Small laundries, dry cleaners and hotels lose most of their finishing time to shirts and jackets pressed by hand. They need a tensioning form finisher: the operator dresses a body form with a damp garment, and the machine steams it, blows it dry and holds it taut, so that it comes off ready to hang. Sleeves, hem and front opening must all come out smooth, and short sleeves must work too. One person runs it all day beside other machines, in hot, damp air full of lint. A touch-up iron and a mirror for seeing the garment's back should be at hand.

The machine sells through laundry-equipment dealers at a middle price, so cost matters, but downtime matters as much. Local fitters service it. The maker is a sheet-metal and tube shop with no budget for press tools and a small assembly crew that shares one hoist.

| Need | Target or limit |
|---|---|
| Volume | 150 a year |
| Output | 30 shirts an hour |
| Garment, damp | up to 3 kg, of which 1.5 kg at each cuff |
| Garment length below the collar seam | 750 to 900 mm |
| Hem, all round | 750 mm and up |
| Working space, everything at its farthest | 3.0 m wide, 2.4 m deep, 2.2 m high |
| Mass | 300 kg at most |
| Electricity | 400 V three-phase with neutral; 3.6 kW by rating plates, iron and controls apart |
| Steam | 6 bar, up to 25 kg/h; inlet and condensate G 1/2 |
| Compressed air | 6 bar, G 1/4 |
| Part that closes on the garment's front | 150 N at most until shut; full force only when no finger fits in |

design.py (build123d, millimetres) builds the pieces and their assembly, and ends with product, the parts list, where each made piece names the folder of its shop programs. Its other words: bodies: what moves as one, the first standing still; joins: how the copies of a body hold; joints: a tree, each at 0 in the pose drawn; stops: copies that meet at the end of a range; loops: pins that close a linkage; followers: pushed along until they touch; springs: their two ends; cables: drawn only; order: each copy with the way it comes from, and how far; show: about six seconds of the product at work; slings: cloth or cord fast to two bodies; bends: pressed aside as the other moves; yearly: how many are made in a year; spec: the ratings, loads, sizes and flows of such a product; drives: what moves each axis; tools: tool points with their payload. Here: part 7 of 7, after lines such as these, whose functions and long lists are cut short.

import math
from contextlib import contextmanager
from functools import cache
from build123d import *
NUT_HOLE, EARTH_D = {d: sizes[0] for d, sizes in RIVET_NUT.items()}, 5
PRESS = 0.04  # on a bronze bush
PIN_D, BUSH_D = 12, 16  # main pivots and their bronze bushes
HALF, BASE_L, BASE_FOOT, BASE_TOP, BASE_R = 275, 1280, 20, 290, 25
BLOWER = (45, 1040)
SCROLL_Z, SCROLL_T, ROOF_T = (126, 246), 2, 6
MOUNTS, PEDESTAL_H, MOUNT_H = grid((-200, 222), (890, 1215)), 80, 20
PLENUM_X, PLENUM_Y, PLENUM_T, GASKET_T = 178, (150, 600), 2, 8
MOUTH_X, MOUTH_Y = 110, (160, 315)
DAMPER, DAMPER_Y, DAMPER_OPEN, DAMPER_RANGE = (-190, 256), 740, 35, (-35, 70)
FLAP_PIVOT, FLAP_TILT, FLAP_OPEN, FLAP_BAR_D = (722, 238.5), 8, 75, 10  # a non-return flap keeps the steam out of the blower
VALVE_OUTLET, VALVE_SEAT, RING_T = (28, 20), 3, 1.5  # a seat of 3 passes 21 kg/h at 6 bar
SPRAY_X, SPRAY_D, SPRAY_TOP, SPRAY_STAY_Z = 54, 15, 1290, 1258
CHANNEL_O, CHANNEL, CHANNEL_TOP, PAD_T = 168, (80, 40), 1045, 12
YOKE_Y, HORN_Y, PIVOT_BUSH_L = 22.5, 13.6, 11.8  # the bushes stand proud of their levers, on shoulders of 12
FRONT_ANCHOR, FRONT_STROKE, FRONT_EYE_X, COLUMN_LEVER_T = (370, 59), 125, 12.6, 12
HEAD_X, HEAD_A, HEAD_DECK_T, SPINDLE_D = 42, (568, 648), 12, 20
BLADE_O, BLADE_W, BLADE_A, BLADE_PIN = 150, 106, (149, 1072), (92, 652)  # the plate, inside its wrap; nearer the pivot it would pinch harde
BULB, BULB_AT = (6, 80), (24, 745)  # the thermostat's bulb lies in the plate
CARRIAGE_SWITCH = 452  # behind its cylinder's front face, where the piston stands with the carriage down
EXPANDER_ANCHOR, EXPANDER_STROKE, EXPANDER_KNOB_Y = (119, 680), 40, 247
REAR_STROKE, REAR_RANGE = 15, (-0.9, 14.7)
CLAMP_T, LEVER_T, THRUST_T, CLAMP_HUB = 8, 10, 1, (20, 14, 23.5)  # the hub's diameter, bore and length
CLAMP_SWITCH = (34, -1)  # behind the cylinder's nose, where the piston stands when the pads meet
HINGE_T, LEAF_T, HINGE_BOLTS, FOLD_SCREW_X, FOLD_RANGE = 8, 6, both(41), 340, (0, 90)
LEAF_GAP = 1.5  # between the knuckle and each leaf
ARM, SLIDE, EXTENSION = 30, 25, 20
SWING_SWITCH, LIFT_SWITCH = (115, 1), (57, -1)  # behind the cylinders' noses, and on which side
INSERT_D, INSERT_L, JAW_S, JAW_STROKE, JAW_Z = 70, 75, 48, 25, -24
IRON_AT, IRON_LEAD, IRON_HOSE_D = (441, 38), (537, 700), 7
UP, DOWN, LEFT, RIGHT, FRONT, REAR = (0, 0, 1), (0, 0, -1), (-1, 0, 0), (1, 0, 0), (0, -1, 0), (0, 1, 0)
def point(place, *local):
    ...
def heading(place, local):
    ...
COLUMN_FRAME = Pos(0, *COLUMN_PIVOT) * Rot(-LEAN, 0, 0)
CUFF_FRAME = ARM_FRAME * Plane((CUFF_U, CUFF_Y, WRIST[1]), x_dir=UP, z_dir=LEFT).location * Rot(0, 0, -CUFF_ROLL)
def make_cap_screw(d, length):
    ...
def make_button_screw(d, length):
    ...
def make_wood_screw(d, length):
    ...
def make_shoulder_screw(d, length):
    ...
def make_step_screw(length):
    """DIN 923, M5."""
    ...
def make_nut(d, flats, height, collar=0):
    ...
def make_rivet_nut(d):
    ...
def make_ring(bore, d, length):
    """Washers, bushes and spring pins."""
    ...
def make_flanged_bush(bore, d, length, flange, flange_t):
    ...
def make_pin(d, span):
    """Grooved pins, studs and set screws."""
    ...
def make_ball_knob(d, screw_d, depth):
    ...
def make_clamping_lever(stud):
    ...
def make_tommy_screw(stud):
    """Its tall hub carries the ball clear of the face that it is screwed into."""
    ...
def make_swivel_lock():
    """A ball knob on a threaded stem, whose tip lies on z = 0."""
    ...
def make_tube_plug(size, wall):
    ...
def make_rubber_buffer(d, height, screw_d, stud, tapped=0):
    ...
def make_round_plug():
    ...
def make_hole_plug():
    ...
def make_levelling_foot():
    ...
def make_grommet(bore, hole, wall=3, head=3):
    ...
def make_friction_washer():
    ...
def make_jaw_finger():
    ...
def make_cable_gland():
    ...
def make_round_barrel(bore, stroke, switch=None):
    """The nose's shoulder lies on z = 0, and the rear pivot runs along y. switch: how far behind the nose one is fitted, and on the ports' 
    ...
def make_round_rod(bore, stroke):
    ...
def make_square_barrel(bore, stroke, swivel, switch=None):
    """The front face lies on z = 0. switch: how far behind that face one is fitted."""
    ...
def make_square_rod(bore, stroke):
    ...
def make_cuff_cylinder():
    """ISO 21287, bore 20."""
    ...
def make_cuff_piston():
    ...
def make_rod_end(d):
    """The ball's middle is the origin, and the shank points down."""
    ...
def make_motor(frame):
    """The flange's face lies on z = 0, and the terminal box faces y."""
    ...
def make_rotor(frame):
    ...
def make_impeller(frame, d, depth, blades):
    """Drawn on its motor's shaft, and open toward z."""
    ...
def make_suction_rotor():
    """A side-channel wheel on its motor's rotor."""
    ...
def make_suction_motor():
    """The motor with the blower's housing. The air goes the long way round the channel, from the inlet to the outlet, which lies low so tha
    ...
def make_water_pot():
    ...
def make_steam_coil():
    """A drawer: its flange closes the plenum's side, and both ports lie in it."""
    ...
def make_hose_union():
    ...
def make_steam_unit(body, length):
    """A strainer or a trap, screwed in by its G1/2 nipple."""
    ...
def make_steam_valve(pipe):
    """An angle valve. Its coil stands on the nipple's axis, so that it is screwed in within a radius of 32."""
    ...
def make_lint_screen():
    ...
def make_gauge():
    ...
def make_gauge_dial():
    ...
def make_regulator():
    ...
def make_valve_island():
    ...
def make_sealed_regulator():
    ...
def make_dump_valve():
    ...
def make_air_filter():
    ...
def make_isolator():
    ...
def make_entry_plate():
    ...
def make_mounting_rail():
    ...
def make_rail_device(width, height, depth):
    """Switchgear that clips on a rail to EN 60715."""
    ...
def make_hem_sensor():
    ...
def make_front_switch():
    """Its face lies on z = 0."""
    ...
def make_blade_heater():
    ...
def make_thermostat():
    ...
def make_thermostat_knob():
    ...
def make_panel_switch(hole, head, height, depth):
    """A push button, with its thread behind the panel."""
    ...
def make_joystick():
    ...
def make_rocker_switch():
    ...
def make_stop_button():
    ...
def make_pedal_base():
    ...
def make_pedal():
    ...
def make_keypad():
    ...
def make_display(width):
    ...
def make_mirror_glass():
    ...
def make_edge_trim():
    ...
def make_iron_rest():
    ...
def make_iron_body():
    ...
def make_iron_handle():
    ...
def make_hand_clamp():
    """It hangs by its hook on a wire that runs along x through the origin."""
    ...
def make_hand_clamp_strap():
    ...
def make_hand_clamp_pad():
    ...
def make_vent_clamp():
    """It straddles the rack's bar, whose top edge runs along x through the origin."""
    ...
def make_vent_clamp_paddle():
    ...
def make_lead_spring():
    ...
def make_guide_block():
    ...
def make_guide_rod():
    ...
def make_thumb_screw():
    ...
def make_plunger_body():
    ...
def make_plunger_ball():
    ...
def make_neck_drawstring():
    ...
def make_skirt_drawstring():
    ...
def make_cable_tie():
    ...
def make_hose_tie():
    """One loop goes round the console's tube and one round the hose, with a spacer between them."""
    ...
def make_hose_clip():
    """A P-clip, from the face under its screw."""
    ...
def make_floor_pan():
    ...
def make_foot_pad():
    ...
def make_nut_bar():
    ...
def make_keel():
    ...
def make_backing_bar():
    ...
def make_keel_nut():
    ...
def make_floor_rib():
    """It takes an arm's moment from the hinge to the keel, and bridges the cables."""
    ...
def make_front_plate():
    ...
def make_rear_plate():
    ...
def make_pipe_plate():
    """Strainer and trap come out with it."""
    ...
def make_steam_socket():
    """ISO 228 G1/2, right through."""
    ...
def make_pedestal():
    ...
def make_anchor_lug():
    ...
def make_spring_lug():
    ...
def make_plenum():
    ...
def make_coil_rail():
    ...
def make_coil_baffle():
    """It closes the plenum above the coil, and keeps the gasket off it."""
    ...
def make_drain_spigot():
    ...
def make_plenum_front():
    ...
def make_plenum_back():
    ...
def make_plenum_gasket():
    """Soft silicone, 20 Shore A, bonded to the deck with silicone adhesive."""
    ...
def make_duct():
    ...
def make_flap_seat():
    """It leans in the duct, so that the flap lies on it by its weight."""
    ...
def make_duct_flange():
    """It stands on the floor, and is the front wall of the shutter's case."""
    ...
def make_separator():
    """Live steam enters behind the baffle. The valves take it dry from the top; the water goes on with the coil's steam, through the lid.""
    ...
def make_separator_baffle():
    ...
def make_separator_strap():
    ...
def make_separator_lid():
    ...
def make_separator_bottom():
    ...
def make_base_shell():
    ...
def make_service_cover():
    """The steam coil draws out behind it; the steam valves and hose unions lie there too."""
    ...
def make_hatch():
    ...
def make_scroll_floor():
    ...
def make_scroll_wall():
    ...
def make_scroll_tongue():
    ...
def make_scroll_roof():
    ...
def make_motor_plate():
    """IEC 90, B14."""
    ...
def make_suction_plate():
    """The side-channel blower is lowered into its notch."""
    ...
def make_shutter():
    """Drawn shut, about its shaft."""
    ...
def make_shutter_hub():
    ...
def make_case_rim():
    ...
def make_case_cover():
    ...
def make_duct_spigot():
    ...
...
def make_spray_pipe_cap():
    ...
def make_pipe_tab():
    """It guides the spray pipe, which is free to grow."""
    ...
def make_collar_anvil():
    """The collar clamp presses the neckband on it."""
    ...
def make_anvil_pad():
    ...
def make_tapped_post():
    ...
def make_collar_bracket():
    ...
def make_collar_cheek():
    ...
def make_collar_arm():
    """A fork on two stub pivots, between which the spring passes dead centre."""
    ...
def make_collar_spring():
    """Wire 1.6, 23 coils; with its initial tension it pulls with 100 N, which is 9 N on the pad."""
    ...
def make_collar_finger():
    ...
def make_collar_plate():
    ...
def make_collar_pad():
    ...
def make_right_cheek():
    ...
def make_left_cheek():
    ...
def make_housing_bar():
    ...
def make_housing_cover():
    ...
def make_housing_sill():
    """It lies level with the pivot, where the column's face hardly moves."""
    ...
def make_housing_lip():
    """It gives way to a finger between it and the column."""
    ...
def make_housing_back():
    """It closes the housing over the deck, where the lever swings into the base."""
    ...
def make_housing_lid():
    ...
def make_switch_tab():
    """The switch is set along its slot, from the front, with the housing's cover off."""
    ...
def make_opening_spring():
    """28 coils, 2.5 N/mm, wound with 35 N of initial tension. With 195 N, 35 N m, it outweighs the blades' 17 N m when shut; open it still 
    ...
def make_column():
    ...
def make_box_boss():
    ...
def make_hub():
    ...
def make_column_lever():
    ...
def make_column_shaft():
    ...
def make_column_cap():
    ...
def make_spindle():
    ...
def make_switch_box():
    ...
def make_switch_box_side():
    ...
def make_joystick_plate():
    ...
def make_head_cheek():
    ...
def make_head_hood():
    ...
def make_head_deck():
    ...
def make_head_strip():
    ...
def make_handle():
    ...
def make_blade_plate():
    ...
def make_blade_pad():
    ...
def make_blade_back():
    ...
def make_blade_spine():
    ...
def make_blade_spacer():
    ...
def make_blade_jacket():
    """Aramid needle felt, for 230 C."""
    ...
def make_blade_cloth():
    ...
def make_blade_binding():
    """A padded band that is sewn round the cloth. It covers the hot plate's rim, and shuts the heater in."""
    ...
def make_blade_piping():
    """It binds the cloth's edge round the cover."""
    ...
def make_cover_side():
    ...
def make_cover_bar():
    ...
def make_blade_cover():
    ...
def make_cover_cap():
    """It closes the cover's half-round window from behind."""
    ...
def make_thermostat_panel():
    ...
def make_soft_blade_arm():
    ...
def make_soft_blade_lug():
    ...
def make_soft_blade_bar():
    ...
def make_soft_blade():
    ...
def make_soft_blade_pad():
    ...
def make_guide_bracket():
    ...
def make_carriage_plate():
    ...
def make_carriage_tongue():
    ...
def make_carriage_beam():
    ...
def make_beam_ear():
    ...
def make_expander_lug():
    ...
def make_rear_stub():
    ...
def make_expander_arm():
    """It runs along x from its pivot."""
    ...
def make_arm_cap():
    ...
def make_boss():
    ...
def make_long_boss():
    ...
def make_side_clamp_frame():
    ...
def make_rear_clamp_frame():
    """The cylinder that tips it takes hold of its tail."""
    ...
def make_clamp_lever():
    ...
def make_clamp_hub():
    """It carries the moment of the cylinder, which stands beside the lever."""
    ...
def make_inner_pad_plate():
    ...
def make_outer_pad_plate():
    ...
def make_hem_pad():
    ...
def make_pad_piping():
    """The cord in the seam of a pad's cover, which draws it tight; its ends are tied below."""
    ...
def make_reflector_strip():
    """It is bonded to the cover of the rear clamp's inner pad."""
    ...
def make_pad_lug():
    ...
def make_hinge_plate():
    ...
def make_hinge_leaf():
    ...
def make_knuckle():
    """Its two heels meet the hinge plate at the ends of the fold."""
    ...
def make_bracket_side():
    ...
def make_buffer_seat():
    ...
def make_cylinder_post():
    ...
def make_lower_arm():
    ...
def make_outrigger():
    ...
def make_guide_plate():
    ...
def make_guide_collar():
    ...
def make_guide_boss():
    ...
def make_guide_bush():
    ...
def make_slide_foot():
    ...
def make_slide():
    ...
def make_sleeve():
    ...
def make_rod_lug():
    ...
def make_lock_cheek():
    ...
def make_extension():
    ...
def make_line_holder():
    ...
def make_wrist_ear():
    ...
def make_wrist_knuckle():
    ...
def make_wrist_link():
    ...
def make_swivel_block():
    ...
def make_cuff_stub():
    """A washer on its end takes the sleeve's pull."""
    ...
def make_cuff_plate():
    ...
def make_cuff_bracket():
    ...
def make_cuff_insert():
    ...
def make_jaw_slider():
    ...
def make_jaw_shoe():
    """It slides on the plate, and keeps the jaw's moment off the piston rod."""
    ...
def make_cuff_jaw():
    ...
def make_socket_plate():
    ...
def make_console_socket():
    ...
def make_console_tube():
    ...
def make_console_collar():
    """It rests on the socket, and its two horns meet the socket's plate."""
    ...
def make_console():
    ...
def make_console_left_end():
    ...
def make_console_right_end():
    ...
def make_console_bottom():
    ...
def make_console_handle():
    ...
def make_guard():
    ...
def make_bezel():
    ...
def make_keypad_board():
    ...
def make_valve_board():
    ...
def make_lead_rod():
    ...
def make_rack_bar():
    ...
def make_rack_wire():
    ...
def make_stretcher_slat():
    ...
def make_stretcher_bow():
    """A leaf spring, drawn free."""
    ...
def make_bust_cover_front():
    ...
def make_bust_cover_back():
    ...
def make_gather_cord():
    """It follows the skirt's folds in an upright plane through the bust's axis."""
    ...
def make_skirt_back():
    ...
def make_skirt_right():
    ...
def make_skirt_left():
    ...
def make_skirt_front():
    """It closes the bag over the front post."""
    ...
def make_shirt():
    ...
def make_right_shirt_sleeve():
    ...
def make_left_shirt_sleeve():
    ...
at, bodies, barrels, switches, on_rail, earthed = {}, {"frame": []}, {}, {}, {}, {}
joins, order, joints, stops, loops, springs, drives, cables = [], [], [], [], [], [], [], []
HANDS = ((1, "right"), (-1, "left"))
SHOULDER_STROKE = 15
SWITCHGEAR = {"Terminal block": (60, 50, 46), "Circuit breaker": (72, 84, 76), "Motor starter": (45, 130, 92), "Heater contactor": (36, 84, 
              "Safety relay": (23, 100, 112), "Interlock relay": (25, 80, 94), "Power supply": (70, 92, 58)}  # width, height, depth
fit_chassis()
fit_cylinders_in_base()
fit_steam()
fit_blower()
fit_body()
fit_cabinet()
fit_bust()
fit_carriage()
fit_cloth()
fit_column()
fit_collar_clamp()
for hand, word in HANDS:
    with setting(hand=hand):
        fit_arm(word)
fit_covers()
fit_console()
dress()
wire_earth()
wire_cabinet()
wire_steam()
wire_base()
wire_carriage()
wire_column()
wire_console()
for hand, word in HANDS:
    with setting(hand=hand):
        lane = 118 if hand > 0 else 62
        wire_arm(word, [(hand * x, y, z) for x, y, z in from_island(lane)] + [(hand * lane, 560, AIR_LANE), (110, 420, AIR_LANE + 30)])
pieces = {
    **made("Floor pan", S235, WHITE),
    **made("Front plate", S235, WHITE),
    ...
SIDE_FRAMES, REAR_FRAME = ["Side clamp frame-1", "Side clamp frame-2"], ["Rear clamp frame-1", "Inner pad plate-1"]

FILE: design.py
PRESSED_ASIDE = {
    "Shirt-1": SIDE_FRAMES,
    "Bust cover back-1": REAR_FRAME,
    "Skirt back-1": [*SIDE_FRAMES, *REAR_FRAME, "Expander arm-1", "Expander arm-2", "Long boss-3", "Long boss-4"],
    "Skirt right-1": [SIDE_FRAMES[0], "Expander arm-1", "Long boss-3"],
    "Skirt left-1": [SIDE_FRAMES[1], "Expander arm-2", "Long boss-4"],
    "Right shirt sleeve-1": ["Mirror post-1", "Shoulder horn-1"],
    "Left shirt sleeve-1": ["Shoulder horn-2"],
}


def pair(joint, value):
    return {f"{word} {joint}": value for _, word in HANDS}


SHOW = [
    {"move": {"front clamp": 16, "rear clamp": 18, **pair("hem clamp", 24), **pair("cuff jaw", JAW_STROKE)}, "seconds": 0.8},
    {"move": {"carriage": 30, **pair("expander", -0.8), "right shoulder": 10}, "seconds": 0.4},
    {"move": {"carriage": 132, **pair("swing", -4), **pair("cuff height", -120)}, "seconds": 0.9},
    {"move": {**pair("expander", -3), "rear expander": 3}, "seconds": 0.4},
    {"move": {"front clamp": 0, **pair("expander", -0.8), "rear expander": 0}, "seconds": 0.7},
    {"move": {"carriage": 30, **pair("swing", 0), **pair("cuff height", 0)}, "seconds": 0.9},
    {"move": {"carriage": 0, **pair("expander", 0), "right shoulder": 0}, "seconds": 0.4},
    {"move": {"rear clamp": 0, **pair("hem clamp", 0), **pair("cuff jaw", 0)}, "seconds": 0.6},
    {"move": {"blower": 720, "suction fan": 720}, "seconds": 1, "steady": True},
]

if __name__ == "__main__":
    assembly = Compound(children=[
        *[place * make_floor_pan() for place in at["Floor pan"]],  # Floor pan
        *[place * make_front_plate() for place in at["Front plate"]],  # Front plate
        *[place * make_rear_plate() for place in at["Rear plate"]],  # Rear plate
        *[place * make_foot_pad() for place in at["Foot pad"]],  # Foot pad
        *[place * make_nut_bar() for place in at["Nut bar"]],  # Nut bar
        *[place * make_anchor_lug() for place in at["Anchor lug"]],  # Anchor lug
        *[place * make_spring_lug() for place in at["Spring lug"]],  # Spring lug
        *[place * make_keel() for place in at["Keel"]],  # Keel
        *[place * make_backing_bar() for place in at["Backing bar"]],  # Backing bar
        *[place * make_keel_nut() for place in at["Keel nut"]],  # Keel nut
        *[place * make_floor_rib() for place in at["Floor rib"]],  # Floor rib
        *[place * make_pedestal() for place in at["Pedestal"]],  # Pedestal
        *[place * make_plenum_back() for place in at["Plenum back"]],  # Plenum back
        *[place * make_plenum_front() for place in at["Plenum front"]],  # Plenum front
        *[place * make_plenum() for place in at["Plenum"]],  # Plenum
        *[place * make_drain_spigot() for place in at["Drain spigot"]],  # Drain spigot
        *[place * make_coil_rail() for place in at["Coil rail"]],  # Coil rail
        *[place * make_coil_baffle() for place in at["Coil baffle"]],  # Coil baffle
        *[place * make_duct() for place in at["Duct"]],  # Duct
        *[place * make_flap_seat() for place in at["Flap seat"]],  # Flap seat
        *[place * make_duct_flange() for place in at["Duct flange"]],  # Duct flange
        *[place * make_separator() for place in at["Separator"]],  # Separator
        *[place * make_separator_lid() for place in at["Separator lid"]],  # Separator lid
        *[place * make_separator_bottom() for place in at["Separator bottom"]],  # Separator bottom
        *[place * make_separator_baffle() for place in at["Separator baffle"]],  # Separator baffle
        *[place * make_separator_strap() for place in at["Separator strap"]],  # Separator strap
        *[place * make_rivet_nut(6) for place in at["Rivet nut M6"]],  # Rivet nut M6
        *[place * make_rivet_nut(5) for place in at["Rivet nut M5"]],  # Rivet nut M5
        *[place * make_pin(EARTH_D, (0, 12)) for place in at["Earth stud"]],  # Earth stud
        *[place * make_levelling_foot() for place in at["Levelling foot"]],  # Levelling foot
        *[place * make_nut(10, 16, 5) for place in at["Foot nut"]],  # Foot nut
        *[place * make_square_barrel(40, 400, False, CARRIAGE_SWITCH) for place in at["Carriage cylinder"]],  # Carriage cylinder
        *[place * make_square_rod(40, 400) for place in at["Carriage piston"]],  # Carriage piston
        *[place * make_button_screw(6, 16) for place in at["Button screw M6x16"]],  # Button screw M6x16
        *[place * make_square_barrel(50, FRONT_STROKE, True) for place in at["Front cylinder"]],  # Front cylinder
        *[place * make_square_rod(50, FRONT_STROKE) for place in at["Front piston"]],  # Front piston
        *[place * make_nut(16, 24, 8) for place in at["Rod nut M16"]],  # Rod nut M16
        *[place * make_rod_end(16) for place in at["Rod end M16"]],  # Rod end M16
        *[place * make_shoulder_screw(12, 40) for place in at["Shoulder screw 12x40"]],  # Shoulder screw 12x40
        *[place * make_shoulder_screw(12, 50) for place in at["Shoulder screw 12x50"]],  # Shoulder screw 12x50
        *[place * make_nut(10, 16, 8.4, 3) for place in at["Lock nut M10"]],  # Lock nut M10
        *[place * make_steam_coil() for place in at["Steam coil"]],  # Steam coil
        *[place * make_hose_union() for place in at["Hose union"]],  # Hose union
        *[place * make_ring(21.2, 26, RING_T) for place in at["Sealing ring"]],  # Sealing ring
        *[place * make_steam_valve(SPRAY_D) for place in at["Steam valve"]],  # Steam valve
        *[place * make_steam_valve(IRON_HOSE_D) for place in at["Iron valve"]],  # Iron valve
        *[place * make_grommet(SPRAY_D, 22, PLENUM_T) for place in at["Pipe grommet"]],  # Pipe grommet
        *[place * make_water_pot() for place in at["Water pot"]],  # Water pot
        *[place * make_pipe_plate() for place in at["Pipe plate"]],  # Pipe plate
        *[place * make_steam_socket() for place in at["Steam socket"]],  # Steam socket
        *[place * make_steam_unit(38, 100) for place in at["Strainer"]],  # Strainer
        *[place * make_steam_unit(52, 120) for place in at["Steam trap"]],  # Steam trap
        *[place * make_lint_screen() for place in at["Lint screen"]],  # Lint screen
        *[place * make_button_screw(5, 16) for place in at["Button screw M5x16"]],  # Button screw M5x16
        *[place * make_cable_gland() for place in at["Cable gland"]],  # Cable gland
        *[place * make_nut(20, 26, 6) for place in at["Gland nut"]],  # Gland nut
        *[place * make_rubber_buffer(25, MOUNT_H, 6, 18, 6) for place in at["Rubber mount"]],  # Rubber mount
        *[place * make_nut(6, 10, 5.2, 1.8) for place in at["Lock nut M6"]],  # Lock nut M6
        *[place * make_scroll_floor() for place in at["Scroll floor"]],  # Scroll floor
        *[place * make_scroll_wall() for place in at["Scroll wall"]],  # Scroll wall
        *[place * make_scroll_tongue() for place in at["Scroll tongue"]],  # Scroll tongue
        *[place * make_scroll_roof() for place in at["Scroll roof"]],  # Scroll roof
        *[place * make_button_screw(6, 8) for place in at["Button screw M6x8"]],  # Button screw M6x8
        *[place * make_shutter() for place in at["Shutter"]],  # Shutter
        *[place * make_shutter_hub() for place in at["Shutter hub"]],  # Shutter hub
        *[place * make_case_rim() for place in at["Case rim"]],  # Case rim
        *[place * make_case_cover() for place in at["Case cover"]],  # Case cover
        *[place * make_duct_spigot() for place in at["Duct spigot"]],  # Duct spigot
        *[place * make_flap() for place in at["Flap"]],  # Flap
        *[place * make_flap_bar() for place in at["Flap bar"]],  # Flap bar
        *[place * make_grommet(9.4, 14.4, 3, 10) for place in at["Damper bush"]],  # Damper bush
        *[place * make_duct_connector() for place in at["Duct connector"]],  # Duct connector
        *[place * make_band_clip() for place in at["Band clip"]],  # Band clip
        *[place * make_damper_shaft() for place in at["Damper shaft"]],  # Damper shaft
        *[place * make_ball_knob(40, 10, 16) for place in at["Ball knob 40"]],  # Ball knob 40
        *[place * make_ring(1.8, 3, 20) for place in at["Spring pin 3x20"]],  # Spring pin 3x20
        *[place * make_motor_plate() for place in at["Motor plate"]],  # Motor plate
        *[place * make_motor(90) for place in at["Blower motor"]],  # Blower motor
        *[place * make_rotor(90) for place in at["Blower rotor"]],  # Blower rotor
        *[place * make_button_screw(8, 16) for place in at["Button screw M8x16"]],  # Button screw M8x16
        *[place * make_impeller(90, 276, 108, 24) for place in at["Blower impeller"]],  # Blower impeller
        *[place * make_ring(8.4, 28, 2) for place in at["Large washer M8"]],  # Large washer M8
        *[place * make_base_shell() for place in at["Base shell"]],  # Base shell
        *[place * make_cabinet_front() for place in at["Cabinet front"]],  # Cabinet front
        *[place * make_cabinet_back() for place in at["Cabinet back"]],  # Cabinet back
        *[place * make_control_box() for place in at["Control box"]],  # Control box
        *[place * make_control_box_side() for place in at["Control box side"]],  # Control box side
        *[place * make_isolator_bracket() for place in at["Isolator bracket"]],  # Isolator bracket
        *[place * make_suction_plate() for place in at["Suction plate"]],  # Suction plate
        *[place * make_mirror_socket() for place in at["Mirror socket"]],  # Mirror socket
        *[place * make_nut(8, 14, 6.5) for place in at["Weld nut M8"]],  # Weld nut M8
        *[place * make_plenum_gasket() for place in at["Plenum gasket"]],  # Plenum gasket
        *[place * make_valve_island() for place in at["Valve island"]],  # Valve island
        *[place * make_sealed_regulator() for place in at["Sealed regulator"]],  # Sealed regulator
        *[place * make_dump_valve() for place in at["Dump valve"]],  # Dump valve
        *[place * make_guide_rod() for place in at["Guide rod"]],  # Guide rod
        *[place * make_grommet(16, 22) for place in at["Grommet"]],  # Grommet
        *[place * make_grommet(28, 34) for place in at["Hose grommet"]],  # Hose grommet
        *[place * make_suction_motor() for place in at["Suction motor"]],  # Suction motor
        *[place * make_suction_rotor() for place in at["Suction rotor"]],  # Suction rotor
        *[place * make_gauge() for place in at["Gauge"]],  # Gauge
        *[place * make_gauge_dial() for place in at["Gauge dial"]],  # Gauge dial
        *[place * make_nut(30, 36, 6) for place in at["Panel nut M30"]],  # Panel nut M30
        *[place * make_regulator() for place in at["Regulator"]],  # Regulator
        *[place * make_mounting_rail() for place in at["Mounting rail"]],  # Mounting rail
        *[place * make_nut(5, 8, 5) for place in at["Nut M5"]],  # Nut M5
        *[place * make_entry_plate() for place in at["Entry plate"]],  # Entry plate
        *[place * make_rail_device(*SWITCHGEAR["Terminal block"]) for place in at["Terminal block"]],  # Terminal block
        *[place * make_rail_device(*SWITCHGEAR["Circuit breaker"]) for place in at["Circuit breaker"]],  # Circuit breaker
        *[place * make_rail_device(*SWITCHGEAR["Motor starter"]) for place in at["Motor starter"]],  # Motor starter
        *[place * make_rail_device(*SWITCHGEAR["Heater contactor"]) for place in at["Heater contactor"]],  # Heater contactor
        *[place * make_rail_device(*SWITCHGEAR["Safety relay"]) for place in at["Safety relay"]],  # Safety relay
        *[place * make_rail_device(*SWITCHGEAR["Interlock relay"]) for place in at["Interlock relay"]],  # Interlock relay
        *[place * make_rail_device(*SWITCHGEAR["Power supply"]) for place in at["Power supply"]],  # Power supply
        *[place * make_nut(3, 5.5, 10) for place in at["Standoff M3x10"]],  # Standoff M3x10
        *[place * make_button_screw(3, 6) for place in at["Button screw M3x6"]],  # Button screw M3x6
        *[place * make_valve_board() for place in at["Valve board"]],  # Valve board
        *[place * make_air_filter() for place in at["Air filter"]],  # Air filter
        *[place * make_bust_foot() for place in at["Bust foot"]],  # Bust foot
        *[place * make_skirt_collar() for place in at["Skirt collar"]],  # Skirt collar
        *[place * make_collar_bead() for place in at["Collar bead"]],  # Collar bead
        *[place * make_suction_spigot() for place in at["Suction spigot"]],  # Suction spigot
        *[place * make_suction_channel() for place in at["Suction channel"]],  # Suction channel
        *[place * make_channel_cap() for place in at["Channel cap"]],  # Channel cap
        *[place * make_bust_post() for place in at["Bust post"]],  # Bust post
        *[place * make_foot_rib() for place in at["Foot rib"]],  # Foot rib
        *[place * make_foot_gusset() for place in at["Foot gusset"]],  # Foot gusset
        *[place * make_tapped_post() for place in at["Tapped post"]],  # Tapped post
        *[place * make_bridge() for place in at["Bridge"]],  # Bridge
        *[place * make_yoke() for place in at["Yoke"]],  # Yoke
        *[place * make_neck() for place in at["Neck"]],  # Neck
        *[place * make_collar_anvil() for place in at["Collar anvil"]],  # Collar anvil
        *[place * make_neck_cap() for place in at["Neck cap"]],  # Neck cap
        *[place * make_grommet(8.6, 14) for place in at["Tube grommet"]],  # Tube grommet
        *[place * make_round_barrel(25, SHOULDER_STROKE) for place in at["Shoulder cylinder"]],  # Shoulder cylinder
        *[place * make_round_rod(25, SHOULDER_STROKE) for place in at["Shoulder piston"]],  # Shoulder piston
        *[place * make_nut(22, 27, 8) for place in at["Nose nut"]],  # Nose nut
        *[place * make_nut(10, 16, 5) for place in at["Rod nut M10"]],  # Rod nut M10
        *[place * make_rod_end(10) for place in at["Rod end M10"]],  # Rod end M10

        *[place * make_ring(8.02, 12 + PRESS, PIVOT_BUSH_L) for place in at["Shoulder bush"]],  # Shoulder bush
        *[place * make_shoulder_lever() for place in at["Shoulder lever"]],  # Shoulder lever
        *[place * make_shoulder_horn() for place in at["Shoulder horn"]],  # Shoulder horn
        *[place * make_shoulder_screw(8, 12) for place in at["Shoulder screw 8x12"]],  # Shoulder screw 8x12
        *[place * make_nut(6, 10, 3) for place in at["Thin nut M6"]],  # Thin nut M6
        *[place * make_pin(10, (0, 36)) for place in at["Grooved pin 10x36"]],  # Grooved pin 10x36
        *[place * make_post_pad() for place in at["Post pad"]],  # Post pad
        *[place * make_anvil_pad() for place in at["Anvil pad"]],  # Anvil pad
        *[place * make_spray_pipe() for place in at["Spray pipe"]],  # Spray pipe
        *[place * make_spray_pipe_cap() for place in at["Spray pipe cap"]],  # Spray pipe cap
        *[place * make_pipe_tab() for place in at["Pipe tab"]],  # Pipe tab
        *[place * make_hatch() for place in at["Hatch"]],  # Hatch
        *[place * make_button_screw(5, 12) for place in at["Button screw M5x12"]],  # Button screw M5x12
        *[place * make_carriage_plate() for place in at["Carriage plate"]],  # Carriage plate
        *[place * make_carriage_tongue() for place in at["Carriage tongue"]],  # Carriage tongue
        *[place * make_carriage_beam() for place in at["Carriage beam"]],  # Carriage beam
        *[place * make_beam_ear() for place in at["Beam ear"]],  # Beam ear
        *[place * make_expander_lug() for place in at["Expander lug"]],  # Expander lug
        *[place * make_boss() for place in at["Boss"]],  # Boss
        *[place * make_rear_stub() for place in at["Rear stub"]],  # Rear stub
        *[place * make_rear_clamp_frame() for place in at["Rear clamp frame"]],  # Rear clamp frame
        *[place * make_long_boss() for place in at["Long boss"]],  # Long boss
        *[place * make_inner_pad_plate() for place in at["Inner pad plate"]],  # Inner pad plate
        *[place * make_guide_block() for place in at["Guide block"]],  # Guide block
        *[place * make_hem_sensor() for place in at["Hem sensor"]],  # Hem sensor
        *[place * make_nut(18, 24, 4) for place in at["Panel nut M18"]],  # Panel nut M18
        *[place * make_pad_piping() for place in at["Pad piping"]],  # Pad piping
        *[place * make_hem_pad() for place in at["Hem pad"]],  # Hem pad
        *[place * make_clamp_lever() for place in at["Clamp lever"]],  # Clamp lever
        *[place * make_clamp_hub() for place in at["Clamp hub"]],  # Clamp hub
        *[place * make_pad_lug() for place in at["Pad lug"]],  # Pad lug
        *[place * make_outer_pad_plate() for place in at["Outer pad plate"]],  # Outer pad plate
        *[place * make_shoulder_screw(10, 25) for place in at["Shoulder screw 10x25"]],  # Shoulder screw 10x25
        *[place * make_flanged_bush(10.02, CLAMP_HUB[1] + PRESS, 23.8, CLAMP_HUB[0], THRUST_T) for place in at["Clamp bush"]],  # Clamp bush
        *[place * make_round_barrel(20, 25, CLAMP_SWITCH) for place in at["Hem cylinder"]],  # Hem cylinder
        *[place * make_round_rod(20, 25) for place in at["Hem piston"]],  # Hem piston
        *[place * make_rod_end(8) for place in at["Rod end M8"]],  # Rod end M8
        *[place * make_shoulder_screw(8, 16) for place in at["Shoulder screw 8x16"]],  # Shoulder screw 8x16
        *[place * make_nut(12, 18, 10.8, 3.6) for place in at["Rod nut M12"]],  # Rod nut M12
        *[place * make_guide_bracket() for place in at["Guide bracket"]],  # Guide bracket
        *[place * make_expander_arm() for place in at["Expander arm"]],  # Expander arm
        *[place * make_arm_cap() for place in at["Arm cap"]],  # Arm cap
        *[place * make_pin(8, (0, 20)) for place in at["Weld stud M8x20"]],  # Weld stud M8x20
        *[place * make_side_clamp_frame() for place in at["Side clamp frame"]],  # Side clamp frame
        *[place * make_ring(PIN_D + 0.02, BUSH_D + PRESS, 29.6) for place in at["Expander bush"]],  # Expander bush
        *[place * make_ball_knob(32, 8, 14) for place in at["Ball knob 32"]],  # Ball knob 32
        *[place * make_round_barrel(20, EXPANDER_STROKE) for place in at["Expander cylinder"]],  # Expander cylinder
        *[place * make_round_rod(20, EXPANDER_STROKE) for place in at["Expander piston"]],  # Expander piston
        *[place * make_round_barrel(20, REAR_STROKE) for place in at["Rear cylinder"]],  # Rear cylinder
        *[place * make_round_rod(20, REAR_STROKE) for place in at["Rear piston"]],  # Rear piston
        *[place * make_skirt_back() for place in at["Skirt back"]],  # Skirt back
        *[place * make_skirt_right() for place in at["Skirt right"]],  # Skirt right
        *[place * make_skirt_left() for place in at["Skirt left"]],  # Skirt left
        *[place * make_skirt_front() for place in at["Skirt front"]],  # Skirt front
        *[place * make_bust_cover_back() for place in at["Bust cover back"]],  # Bust cover back
        *[place * make_bust_cover_front() for place in at["Bust cover front"]],  # Bust cover front
        *[place * make_skirt_drawstring() for place in at["Skirt drawstring"]],  # Skirt drawstring
        *[place * make_gather_cord() for place in at["Gather cord"]],  # Gather cord
        *[place * make_reflector_strip() for place in at["Reflector strip"]],  # Reflector strip
        *[place * make_neck_drawstring() for place in at["Neck drawstring"]],  # Neck drawstring
        *[place * make_column() for place in at["Column"]],  # Column
        *[place * make_hub() for place in at["Hub"]],  # Hub
        *[place * make_column_lever() for place in at["Column lever"]],  # Column lever
        *[place * make_opening_spring() for place in at["Opening spring"]],  # Opening spring
        *[place * make_column_cap() for place in at["Column cap"]],  # Column cap
        *[place * make_spindle() for place in at["Spindle"]],  # Spindle
        *[place * make_box_boss() for place in at["Box boss"]],  # Box boss
        *[place * make_grommet(6, 14) for place in at["Cable bush"]],  # Cable bush
        *[place * make_flanged_bush(SPINDLE_D + 0.02, 23 + PRESS, 15, 30, 1.5) for place in at["Hub bush"]],  # Hub bush
        *[place * make_shoulder_screw(16, 25) for place in at["Shoulder screw 16x25"]],  # Shoulder screw 16x25
        *[place * make_nut(12, 18, 6) for place in at["Thin nut M12"]],  # Thin nut M12
        *[place * make_hole_plug() for place in at["Hole plug"]],  # Hole plug
        *[place * make_front_switch() for place in at["Front switch"]],  # Front switch
        *[place * make_housing_lip() for place in at["Housing lip"]],  # Housing lip
        *[place * make_right_cheek() for place in at["Right cheek"]],  # Right cheek
        *[place * make_left_cheek() for place in at["Left cheek"]],  # Left cheek
        *[place * make_housing_bar() for place in at["Housing bar"]],  # Housing bar
        *[place * make_housing_sill() for place in at["Housing sill"]],  # Housing sill
        *[place * make_switch_tab() for place in at["Switch tab"]],  # Switch tab
        *[place * make_column_shaft() for place in at["Column shaft"]],  # Column shaft
        *[place * make_housing_cover() for place in at["Housing cover"]],  # Housing cover
        *[place * make_housing_back() for place in at["Housing back"]],  # Housing back
        *[place * make_housing_lid() for place in at["Housing lid"]],  # Housing lid
        *[place * make_button_screw(4, 6) for place in at["Button screw M4x6"]],  # Button screw M4x6
        *[place * make_switch_box() for place in at["Switch box"]],  # Switch box
        *[place * make_switch_box_side() for place in at["Switch box side"]],  # Switch box side
        *[place * make_joystick_plate() for place in at["Joystick plate"]],  # Joystick plate
        *[place * make_rocker_switch() for place in at["Rocker switch"]],  # Rocker switch
        *[place * make_panel_switch(16, 21, 11, 26) for place in at["Push button"]],  # Push button
        *[place * make_nut(16, 19, 4) for place in at["Panel nut M16"]],  # Panel nut M16
        *[place * make_joystick() for place in at["Joystick"]],  # Joystick
        *[place * make_button_screw(5, 8) for place in at["Button screw M5x8"]],  # Button screw M5x8
        *[place * make_head_deck() for place in at["Head deck"]],  # Head deck
        *[place * make_head_cheek() for place in at["Head cheek"]],  # Head cheek
        *[place * make_head_hood() for place in at["Head hood"]],  # Head hood
        *[place * make_handle() for place in at["Handle"]],  # Handle
        *[place * make_soft_blade_arm() for place in at["Soft blade arm"]],  # Soft blade arm
        *[place * make_head_strip() for place in at["Head strip"]],  # Head strip
        *[place * make_pin(8, (0, 30)) for place in at["Stud M8x30"]],  # Stud M8x30
        *[place * make_plunger_body() for place in at["Index plunger"]],  # Index plunger
        *[place * make_plunger_ball() for place in at["Index ball"]],  # Index ball
        *[place * make_blade_back() for place in at["Blade back"]],  # Blade back
        *[place * make_blade_spine() for place in at["Blade spine"]],  # Blade spine
        *[place * make_cover_side() for place in at["Cover side"]],  # Cover side
        *[place * make_blade_spacer() for place in at["Blade spacer"]],  # Blade spacer
        *[place * make_cover_bar() for place in at["Cover bar"]],  # Cover bar
        *[place * make_blade_heater() for place in at["Blade heater"]],  # Blade heater
        *[place * make_ring(7.2, 12, 1) for place in at["Wave washer 7"]],  # Wave washer 7
        *[place * make_ring(5.3, 10, 1) for place in at["Serrated washer M5"]],  # Serrated washer M5
        *[place * make_blade_piping() for place in at["Blade piping"]],  # Blade piping
        *[place * make_blade_binding() for place in at["Blade binding"]],  # Blade binding
        *[place * make_step_screw(10) for place in at["Step screw M5x10"]],  # Step screw M5x10
        *[place * make_pin(BULB[0], (0, BULB[1])) for place in at["Thermostat bulb"]],  # Thermostat bulb
        *[place * make_blade_plate() for place in at["Blade plate"]],  # Blade plate
        *[place * make_blade_pad() for place in at["Blade pad"]],  # Blade pad
        *[place * make_blade_jacket() for place in at["Blade jacket"]],  # Blade jacket
        *[place * make_blade_cloth() for place in at["Blade cloth"]],  # Blade cloth
        *[place * make_blade_cover() for place in at["Blade cover"]],  # Blade cover
        *[place * make_cover_cap() for place in at["Cover cap"]],  # Cover cap
        *[place * make_thermostat_panel() for place in at["Thermostat panel"]],  # Thermostat panel
        *[place * make_thermostat() for place in at["Thermostat"]],  # Thermostat
        *[place * make_thermostat_knob() for place in at["Thermostat knob"]],  # Thermostat knob
        *[place * make_pin(5, (-6, 0)) for place in at["Set screw M5x6"]],  # Set screw M5x6
        *[place * make_cap_screw(8, 110) for place in at["Cap screw M8x110"]],  # Cap screw M8x110
        *[place * make_nut(8, 13, 6.8, 2.4) for place in at["Lock nut M8"]],  # Lock nut M8
        *[place * make_ring(3.6, 6, 16) for place in at["Spring pin 6x16"]],  # Spring pin 6x16
        *[place * make_soft_blade_lug() for place in at["Soft blade lug"]],  # Soft blade lug
        *[place * make_soft_blade_bar() for place in at["Soft blade bar"]],  # Soft blade bar
        *[place * make_soft_blade() for place in at["Soft blade"]],  # Soft blade
        *[place * make_thumb_screw() for place in at["Thumb screw"]],  # Thumb screw
        *[place * make_ring(10.02, 14 + PRESS, PIVOT_BUSH_L) for place in at["Soft blade bush"]],  # Soft blade bush
        *[place * make_soft_blade_pad() for place in at["Soft blade pad"]],  # Soft blade pad
        *[place * make_shoulder_screw(10, 12) for place in at["Shoulder screw 10x12"]],  # Shoulder screw 10x12
        *[place * make_nut(8, 13, 4) for place in at["Thin nut M8"]],  # Thin nut M8
        *[place * make_collar_bracket() for place in at["Collar bracket"]],  # Collar bracket
        *[place * make_collar_cheek() for place in at["Collar cheek"]],  # Collar cheek
        *[place * make_collar_arm() for place in at["Collar arm"]],  # Collar arm
        *[place * make_collar_finger() for place in at["Collar finger"]],  # Collar finger
        *[place * make_collar_plate() for place in at["Collar plate"]],  # Collar plate
        *[place * make_collar_pad() for place in at["Collar pad"]],  # Collar pad
        *[place * make_collar_spring() for place in at["Collar spring"]],  # Collar spring
        *[place * make_ring(2.4, 4, 12) for place in at["Spring pin 4x12"]],  # Spring pin 4x12
        *[place * make_ring(2.4, 4, 32) for place in at["Spring pin 4x32"]],  # Spring pin 4x32
        *[place * make_button_screw(3, 4) for place in at["Button screw M3x4"]],  # Button screw M3x4
        *[place * make_pin(6, (0, 40)) for place in at["Stud M6x40"]],  # Stud M6x40
        *[place * make_ball_knob(25, 6, 12) for place in at["Ball knob 25"]],  # Ball knob 25
        *[place * make_step_screw(4) for place in at["Step screw M5x4"]],  # Step screw M5x4
        *[place * make_clamping_lever(16) for place in at["Clamping lever"]],  # Clamping lever
        *[place * make_hinge_plate() for place in at["Hinge plate"]],  # Hinge plate
        *[place * make_hinge_leaf() for place in at["Hinge leaf"]],  # Hinge leaf
        *[place * make_button_screw(8, 25) for place in at["Button screw M8x25"]],  # Button screw M8x25
        *[place * make_knuckle() for place in at["Knuckle"]],  # Knuckle
        *[place * make_cylinder_post() for place in at["Cylinder post"]],  # Cylinder post
        *[place * make_bracket_side() for place in at["Bracket side"]],  # Bracket side
        *[place * make_buffer_seat() for place in at["Buffer seat"]],  # Buffer seat
        *[place * make_tube_plug(ARM, 2) for place in at["Tube plug 30"]],  # Tube plug 30
        *[place * make_rubber_buffer(28, 15, 8, 10) for place in at["Rubber buffer"]],  # Rubber buffer
        *[place * make_flanged_bush(10.1, BUSH_D + PRESS, LEAF_T - 0.5, 22, LEAF_GAP) for place in at["Hinge bush"]],  # Hinge bush
        *[place * make_ring(10.1, BUSH_D - 0.04, LEAF_GAP + LEAF_T + 1) for place in at["Hinge sleeve"]],  # Hinge sleeve
        *[place * make_ring(10.5, 23, 2.5) for place in at["Spring washer M10"]],  # Spring washer M10
        *[place * make_cap_screw(10, 55) for place in at["Cap screw M10x55"]],  # Cap screw M10x55
        *[place * make_lower_arm() for place in at["Lower arm"]],  # Lower arm
        *[place * make_outrigger() for place in at["Outrigger"]],  # Outrigger
        *[place * make_guide_plate() for place in at["Guide plate"]],  # Guide plate
        *[place * make_guide_collar() for place in at["Guide collar"]],  # Guide collar
        *[place * make_guide_boss() for place in at["Guide boss"]],  # Guide boss
        *[place * make_ring(PIN_D + 0.02, BUSH_D + PRESS, 30.6) for place in at["Swing bush"]],  # Swing bush
        *[place * make_cable_tie() for place in at["Cable tie"]],  # Cable tie
        *[place * make_round_barrel(25, 280, LIFT_SWITCH) for place in at["Height cylinder"]],  # Height cylinder
        *[place * make_round_rod(25, 280) for place in at["Height piston"]],  # Height piston
        *[place * make_slide() for place in at["Slide"]],  # Slide
        *[place * make_sleeve() for place in at["Sleeve"]],  # Sleeve
        *[place * make_rod_lug() for place in at["Rod lug"]],  # Rod lug
        *[place * make_lock_cheek() for place in at["Lock cheek"]],  # Lock cheek
        *[place * make_guide_bush() for place in at["Guide bush"]],  # Guide bush
        *[place * make_slide_foot() for place in at["Slide foot"]],  # Slide foot
        *[place * make_ring(2.4, 4, 24) for place in at["Spring pin 4x24"]],  # Spring pin 4x24
        *[place * make_cap_screw(5, 20) for place in at["Cap screw M5x20"]],  # Cap screw M5x20
        *[place * make_extension() for place in at["Extension"]],  # Extension
        *[place * make_wrist_ear() for place in at["Wrist ear"]],  # Wrist ear
        *[place * make_line_holder() for place in at["Line holder"]],  # Line holder
        *[place * make_tube_plug(EXTENSION, 2) for place in at["Tube plug 20"]],  # Tube plug 20
        *[place * make_tommy_screw(16) for place in at["Tommy screw"]],  # Tommy screw
        *[place * make_swivel_lock() for place in at["Swivel lock"]],  # Swivel lock
        *[place * make_wrist_knuckle() for place in at["Wrist knuckle"]],  # Wrist knuckle
        *[place * make_friction_washer() for place in at["Friction washer"]],  # Friction washer
        *[place * make_wrist_link() for place in at["Wrist link"]],  # Wrist link
        *[place * make_swivel_block() for place in at["Swivel block"]],  # Swivel block
        *[place * make_cuff_plate() for place in at["Cuff plate"]],  # Cuff plate
        *[place * make_cuff_bracket() for place in at["Cuff bracket"]],  # Cuff bracket
        *[place * make_cuff_stub() for place in at["Cuff stub"]],  # Cuff stub
        *[place * make_cuff_insert() for place in at["Cuff insert"]],  # Cuff insert
        *[place * make_cuff_cylinder() for place in at["Cuff cylinder"]],  # Cuff cylinder
        *[place * make_cuff_piston() for place in at["Cuff piston"]],  # Cuff piston
        *[place * make_ring(6.4, 12, 1.6) for place in at["Washer M6"]],  # Washer M6
        *[place * make_jaw_slider() for place in at["Jaw slider"]],  # Jaw slider
        *[place * make_button_screw(6, 25) for place in at["Button screw M6x25"]],  # Button screw M6x25
        *[place * make_jaw_shoe() for place in at["Jaw shoe"]],  # Jaw shoe
        *[place * make_jaw_finger() for place in at["Jaw finger"]],  # Jaw finger
        *[place * make_cuff_jaw() for place in at["Cuff jaw"]],  # Cuff jaw
        *[place * make_ring(10.5, 20, 2) for place in at["Washer M10"]],  # Washer M10
        *[place * make_round_barrel(25, 100, SWING_SWITCH) for place in at["Swing cylinder"]],  # Swing cylinder
        *[place * make_round_rod(25, 100) for place in at["Swing piston"]],  # Swing piston
        *[place * make_shoulder_screw(10, 16) for place in at["Shoulder screw 10x16"]],  # Shoulder screw 10x16
        *[place * make_pedal_base() for place in at["Pedal base"]],  # Pedal base
        *[place * make_pedal() for place in at["Pedal"]],  # Pedal
        *[place * make_service_cover() for place in at["Service cover"]],  # Service cover
        *[place * make_control_cover() for place in at["Control cover"]],  # Control cover
        *[place * make_control_seal() for place in at["Control seal"]],  # Control seal
        *[place * make_hood() for place in at["Hood"]],  # Hood
        *[place * make_mirror_post() for place in at["Mirror post"]],  # Mirror post
        *[place * make_mirror_tray() for place in at["Mirror tray"]],  # Mirror tray
        *[place * make_mirror_glass() for place in at["Mirror glass"]],  # Mirror glass
        *[place * make_edge_trim() for place in at["Edge trim"]],  # Edge trim
        *[place * make_round_plug() for place in at["Round plug"]],  # Round plug
        *[place * make_ring(3.6, 6, 40) for place in at["Spring pin 6x40"]],  # Spring pin 6x40
        *[place * make_left_panel() for place in at["Left panel"]],  # Left panel
        *[place * make_isolator() for place in at["Isolator"]],  # Isolator
        *[place * make_right_panel() for place in at["Right panel"]],  # Right panel
        *[place * make_socket_plate() for place in at["Socket plate"]],  # Socket plate
        *[place * make_console_socket() for place in at["Console socket"]],  # Console socket
        *[place * make_console() for place in at["Console"]],  # Console
        *[place * make_console_left_end() for place in at["Console left end"]],  # Console left end
        *[place * make_console_right_end() for place in at["Console right end"]],  # Console right end
        *[place * make_console_tube() for place in at["Console tube"]],  # Console tube
        *[place * make_console_collar() for place in at["Console collar"]],  # Console collar
        *[place * make_guard() for place in at["Guard"]],  # Guard
        *[place * make_rack_bar() for place in at["Rack bar"]],  # Rack bar
        *[place * make_rack_wire() for place in at["Rack wire"]],  # Rack wire
        *[place * make_keypad() for place in at["Keypad"]],  # Keypad
        *[place * make_bezel() for place in at["Bezel"]],  # Bezel
        *[place * make_button_screw(3, 10) for place in at["Button screw M3x10"]],  # Button screw M3x10
        *[place * make_keypad_board() for place in at["Keypad board"]],  # Keypad board
        *[place * make_display(15) for place in at["Program display"]],  # Program display
        *[place * make_display(28) for place in at["Timer display"]],  # Timer display
        *[place * make_ring(22.5, 60, 1) for place in at["Stop legend"]],  # Stop legend
        *[place * make_stop_button() for place in at["Stop button"]],  # Stop button
        *[place * make_nut(22, 26, 5) for place in at["Panel nut M22"]],  # Panel nut M22
        *[place * make_panel_switch(16, 21, 11, 20) for place in at["Iron socket"]],  # Iron socket
        *[place * make_hose_clip() for place in at["Hose clip"]],  # Hose clip
        *[place * make_hose_tie() for place in at["Hose tie"]],  # Hose tie
        *[place * make_flanged_bush(17, 25.5, 8, 29, 3) for place in at["Tube bush"]],  # Tube bush
        *[place * make_lead_spring() for place in at["Lead spring"]],  # Lead spring
        *[place * make_console_bottom() for place in at["Console bottom"]],  # Console bottom
        *[place * make_console_handle() for place in at["Console handle"]],  # Console handle
        *[place * make_lead_rod() for place in at["Lead rod"]],  # Lead rod
        *[place * make_iron_rest() for place in at["Iron rest"]],  # Iron rest
        *[place * make_iron_body() for place in at["Iron body"]],  # Iron body
        *[place * make_iron_handle() for place in at["Iron handle"]],  # Iron handle
        *[place * make_vent_clamp() for place in at["Vent clamp"]],  # Vent clamp
        *[place * make_vent_clamp_paddle() for place in at["Vent clamp paddle"]],  # Vent clamp paddle
        *[place * make_hand_clamp() for place in at["Hand clamp"]],  # Hand clamp
        *[place * make_hand_clamp_strap() for place in at["Hand clamp strap"]],  # Hand clamp strap
        *[place * make_hand_clamp_pad() for place in at["Hand clamp pad"]],  # Hand clamp pad
        *[place * make_wood_screw(3, 16) for place in at["Wood screw 3x16"]],  # Wood screw 3x16
        *[place * make_stretcher_bow() for place in at["Stretcher bow"]],  # Stretcher bow
        *[place * make_stretcher_slat() for place in at["Stretcher slat"]],  # Stretcher slat
        *[place * make_pin(8, (0, 12)) for place in at["Friction screw"]],  # Friction screw
        *[place * make_shirt() for place in at["Shirt"]],  # Shirt
        *[place * make_right_shirt_sleeve() for place in at["Right shirt sleeve"]],  # Right shirt sleeve
        *[place * make_left_shirt_sleeve() for place in at["Left shirt sleeve"]],  # Left shirt sleeve
    ])

product = {
    "name": "Tensioning form finisher for shirts and jackets",
    "yearly": 150,
    "pieces": pieces,
    "bodies": bodies,
    "joins": joins,
    "joints": joints,
    "stops": stops,
    "loops": loops,
    "springs": springs,
    "drives": drives,
    "tools": [{"on": f"Cuff insert-{k}", "at": [side * point(CUFF_FRAME, 0, 0, 40).X, *tuple(point(CUFF_FRAME, 0, 0, 40))[1:]], "payload_kg": 1.5} for k, (side, _) in enumerate(HANDS, 1)],
    "followers": [{"joint": "index ball", "between": ["Index ball-1", "Column cap-1"], "toward": -1}],
    # The sleeves are sewn to the shirt and pinched by the cuff jaws
    "slings": [["Right shirt sleeve-1", "right cuff", "frame"], ["Left shirt sleeve-1", "left cuff", "frame"]],
    "bends": [[cloth, copy] for cloth, copies in PRESSED_ASIDE.items() for copy in copies],
    "cables": cables,
    "order": order,
    "show": SHOW,
    "spec": {
        "grams": 239000, "volts": 400, "watts": 3600, "hot": {"Blade heater-1": 200},
        "mates": [["Steam socket-4", "G1/2"], ["Steam socket-5", "G1/2"], ["Air filter-1", "G1/4"]],
        "loads": [{"on": "Suction channel-1", "newtons": 570, "way": list(heading(COLUMN_FRAME, REAR)), "at": list(point(COLUMN_FRAME, 0, CHANNEL_O, BLADE_PIN[1]))}, {"in": "Separator-1", "bar": 6}],
        "flows": [{"of": "air", "bar": 0.02, "in": [*BLOWER, SCROLL_Z[0] - 1], "out": [0, sum(MOUTH_Y) / 2, BASE_TOP], "open": {"damper": DAMPER_RANGE[1], "flap": FLAP_OPEN}}],
    },
}
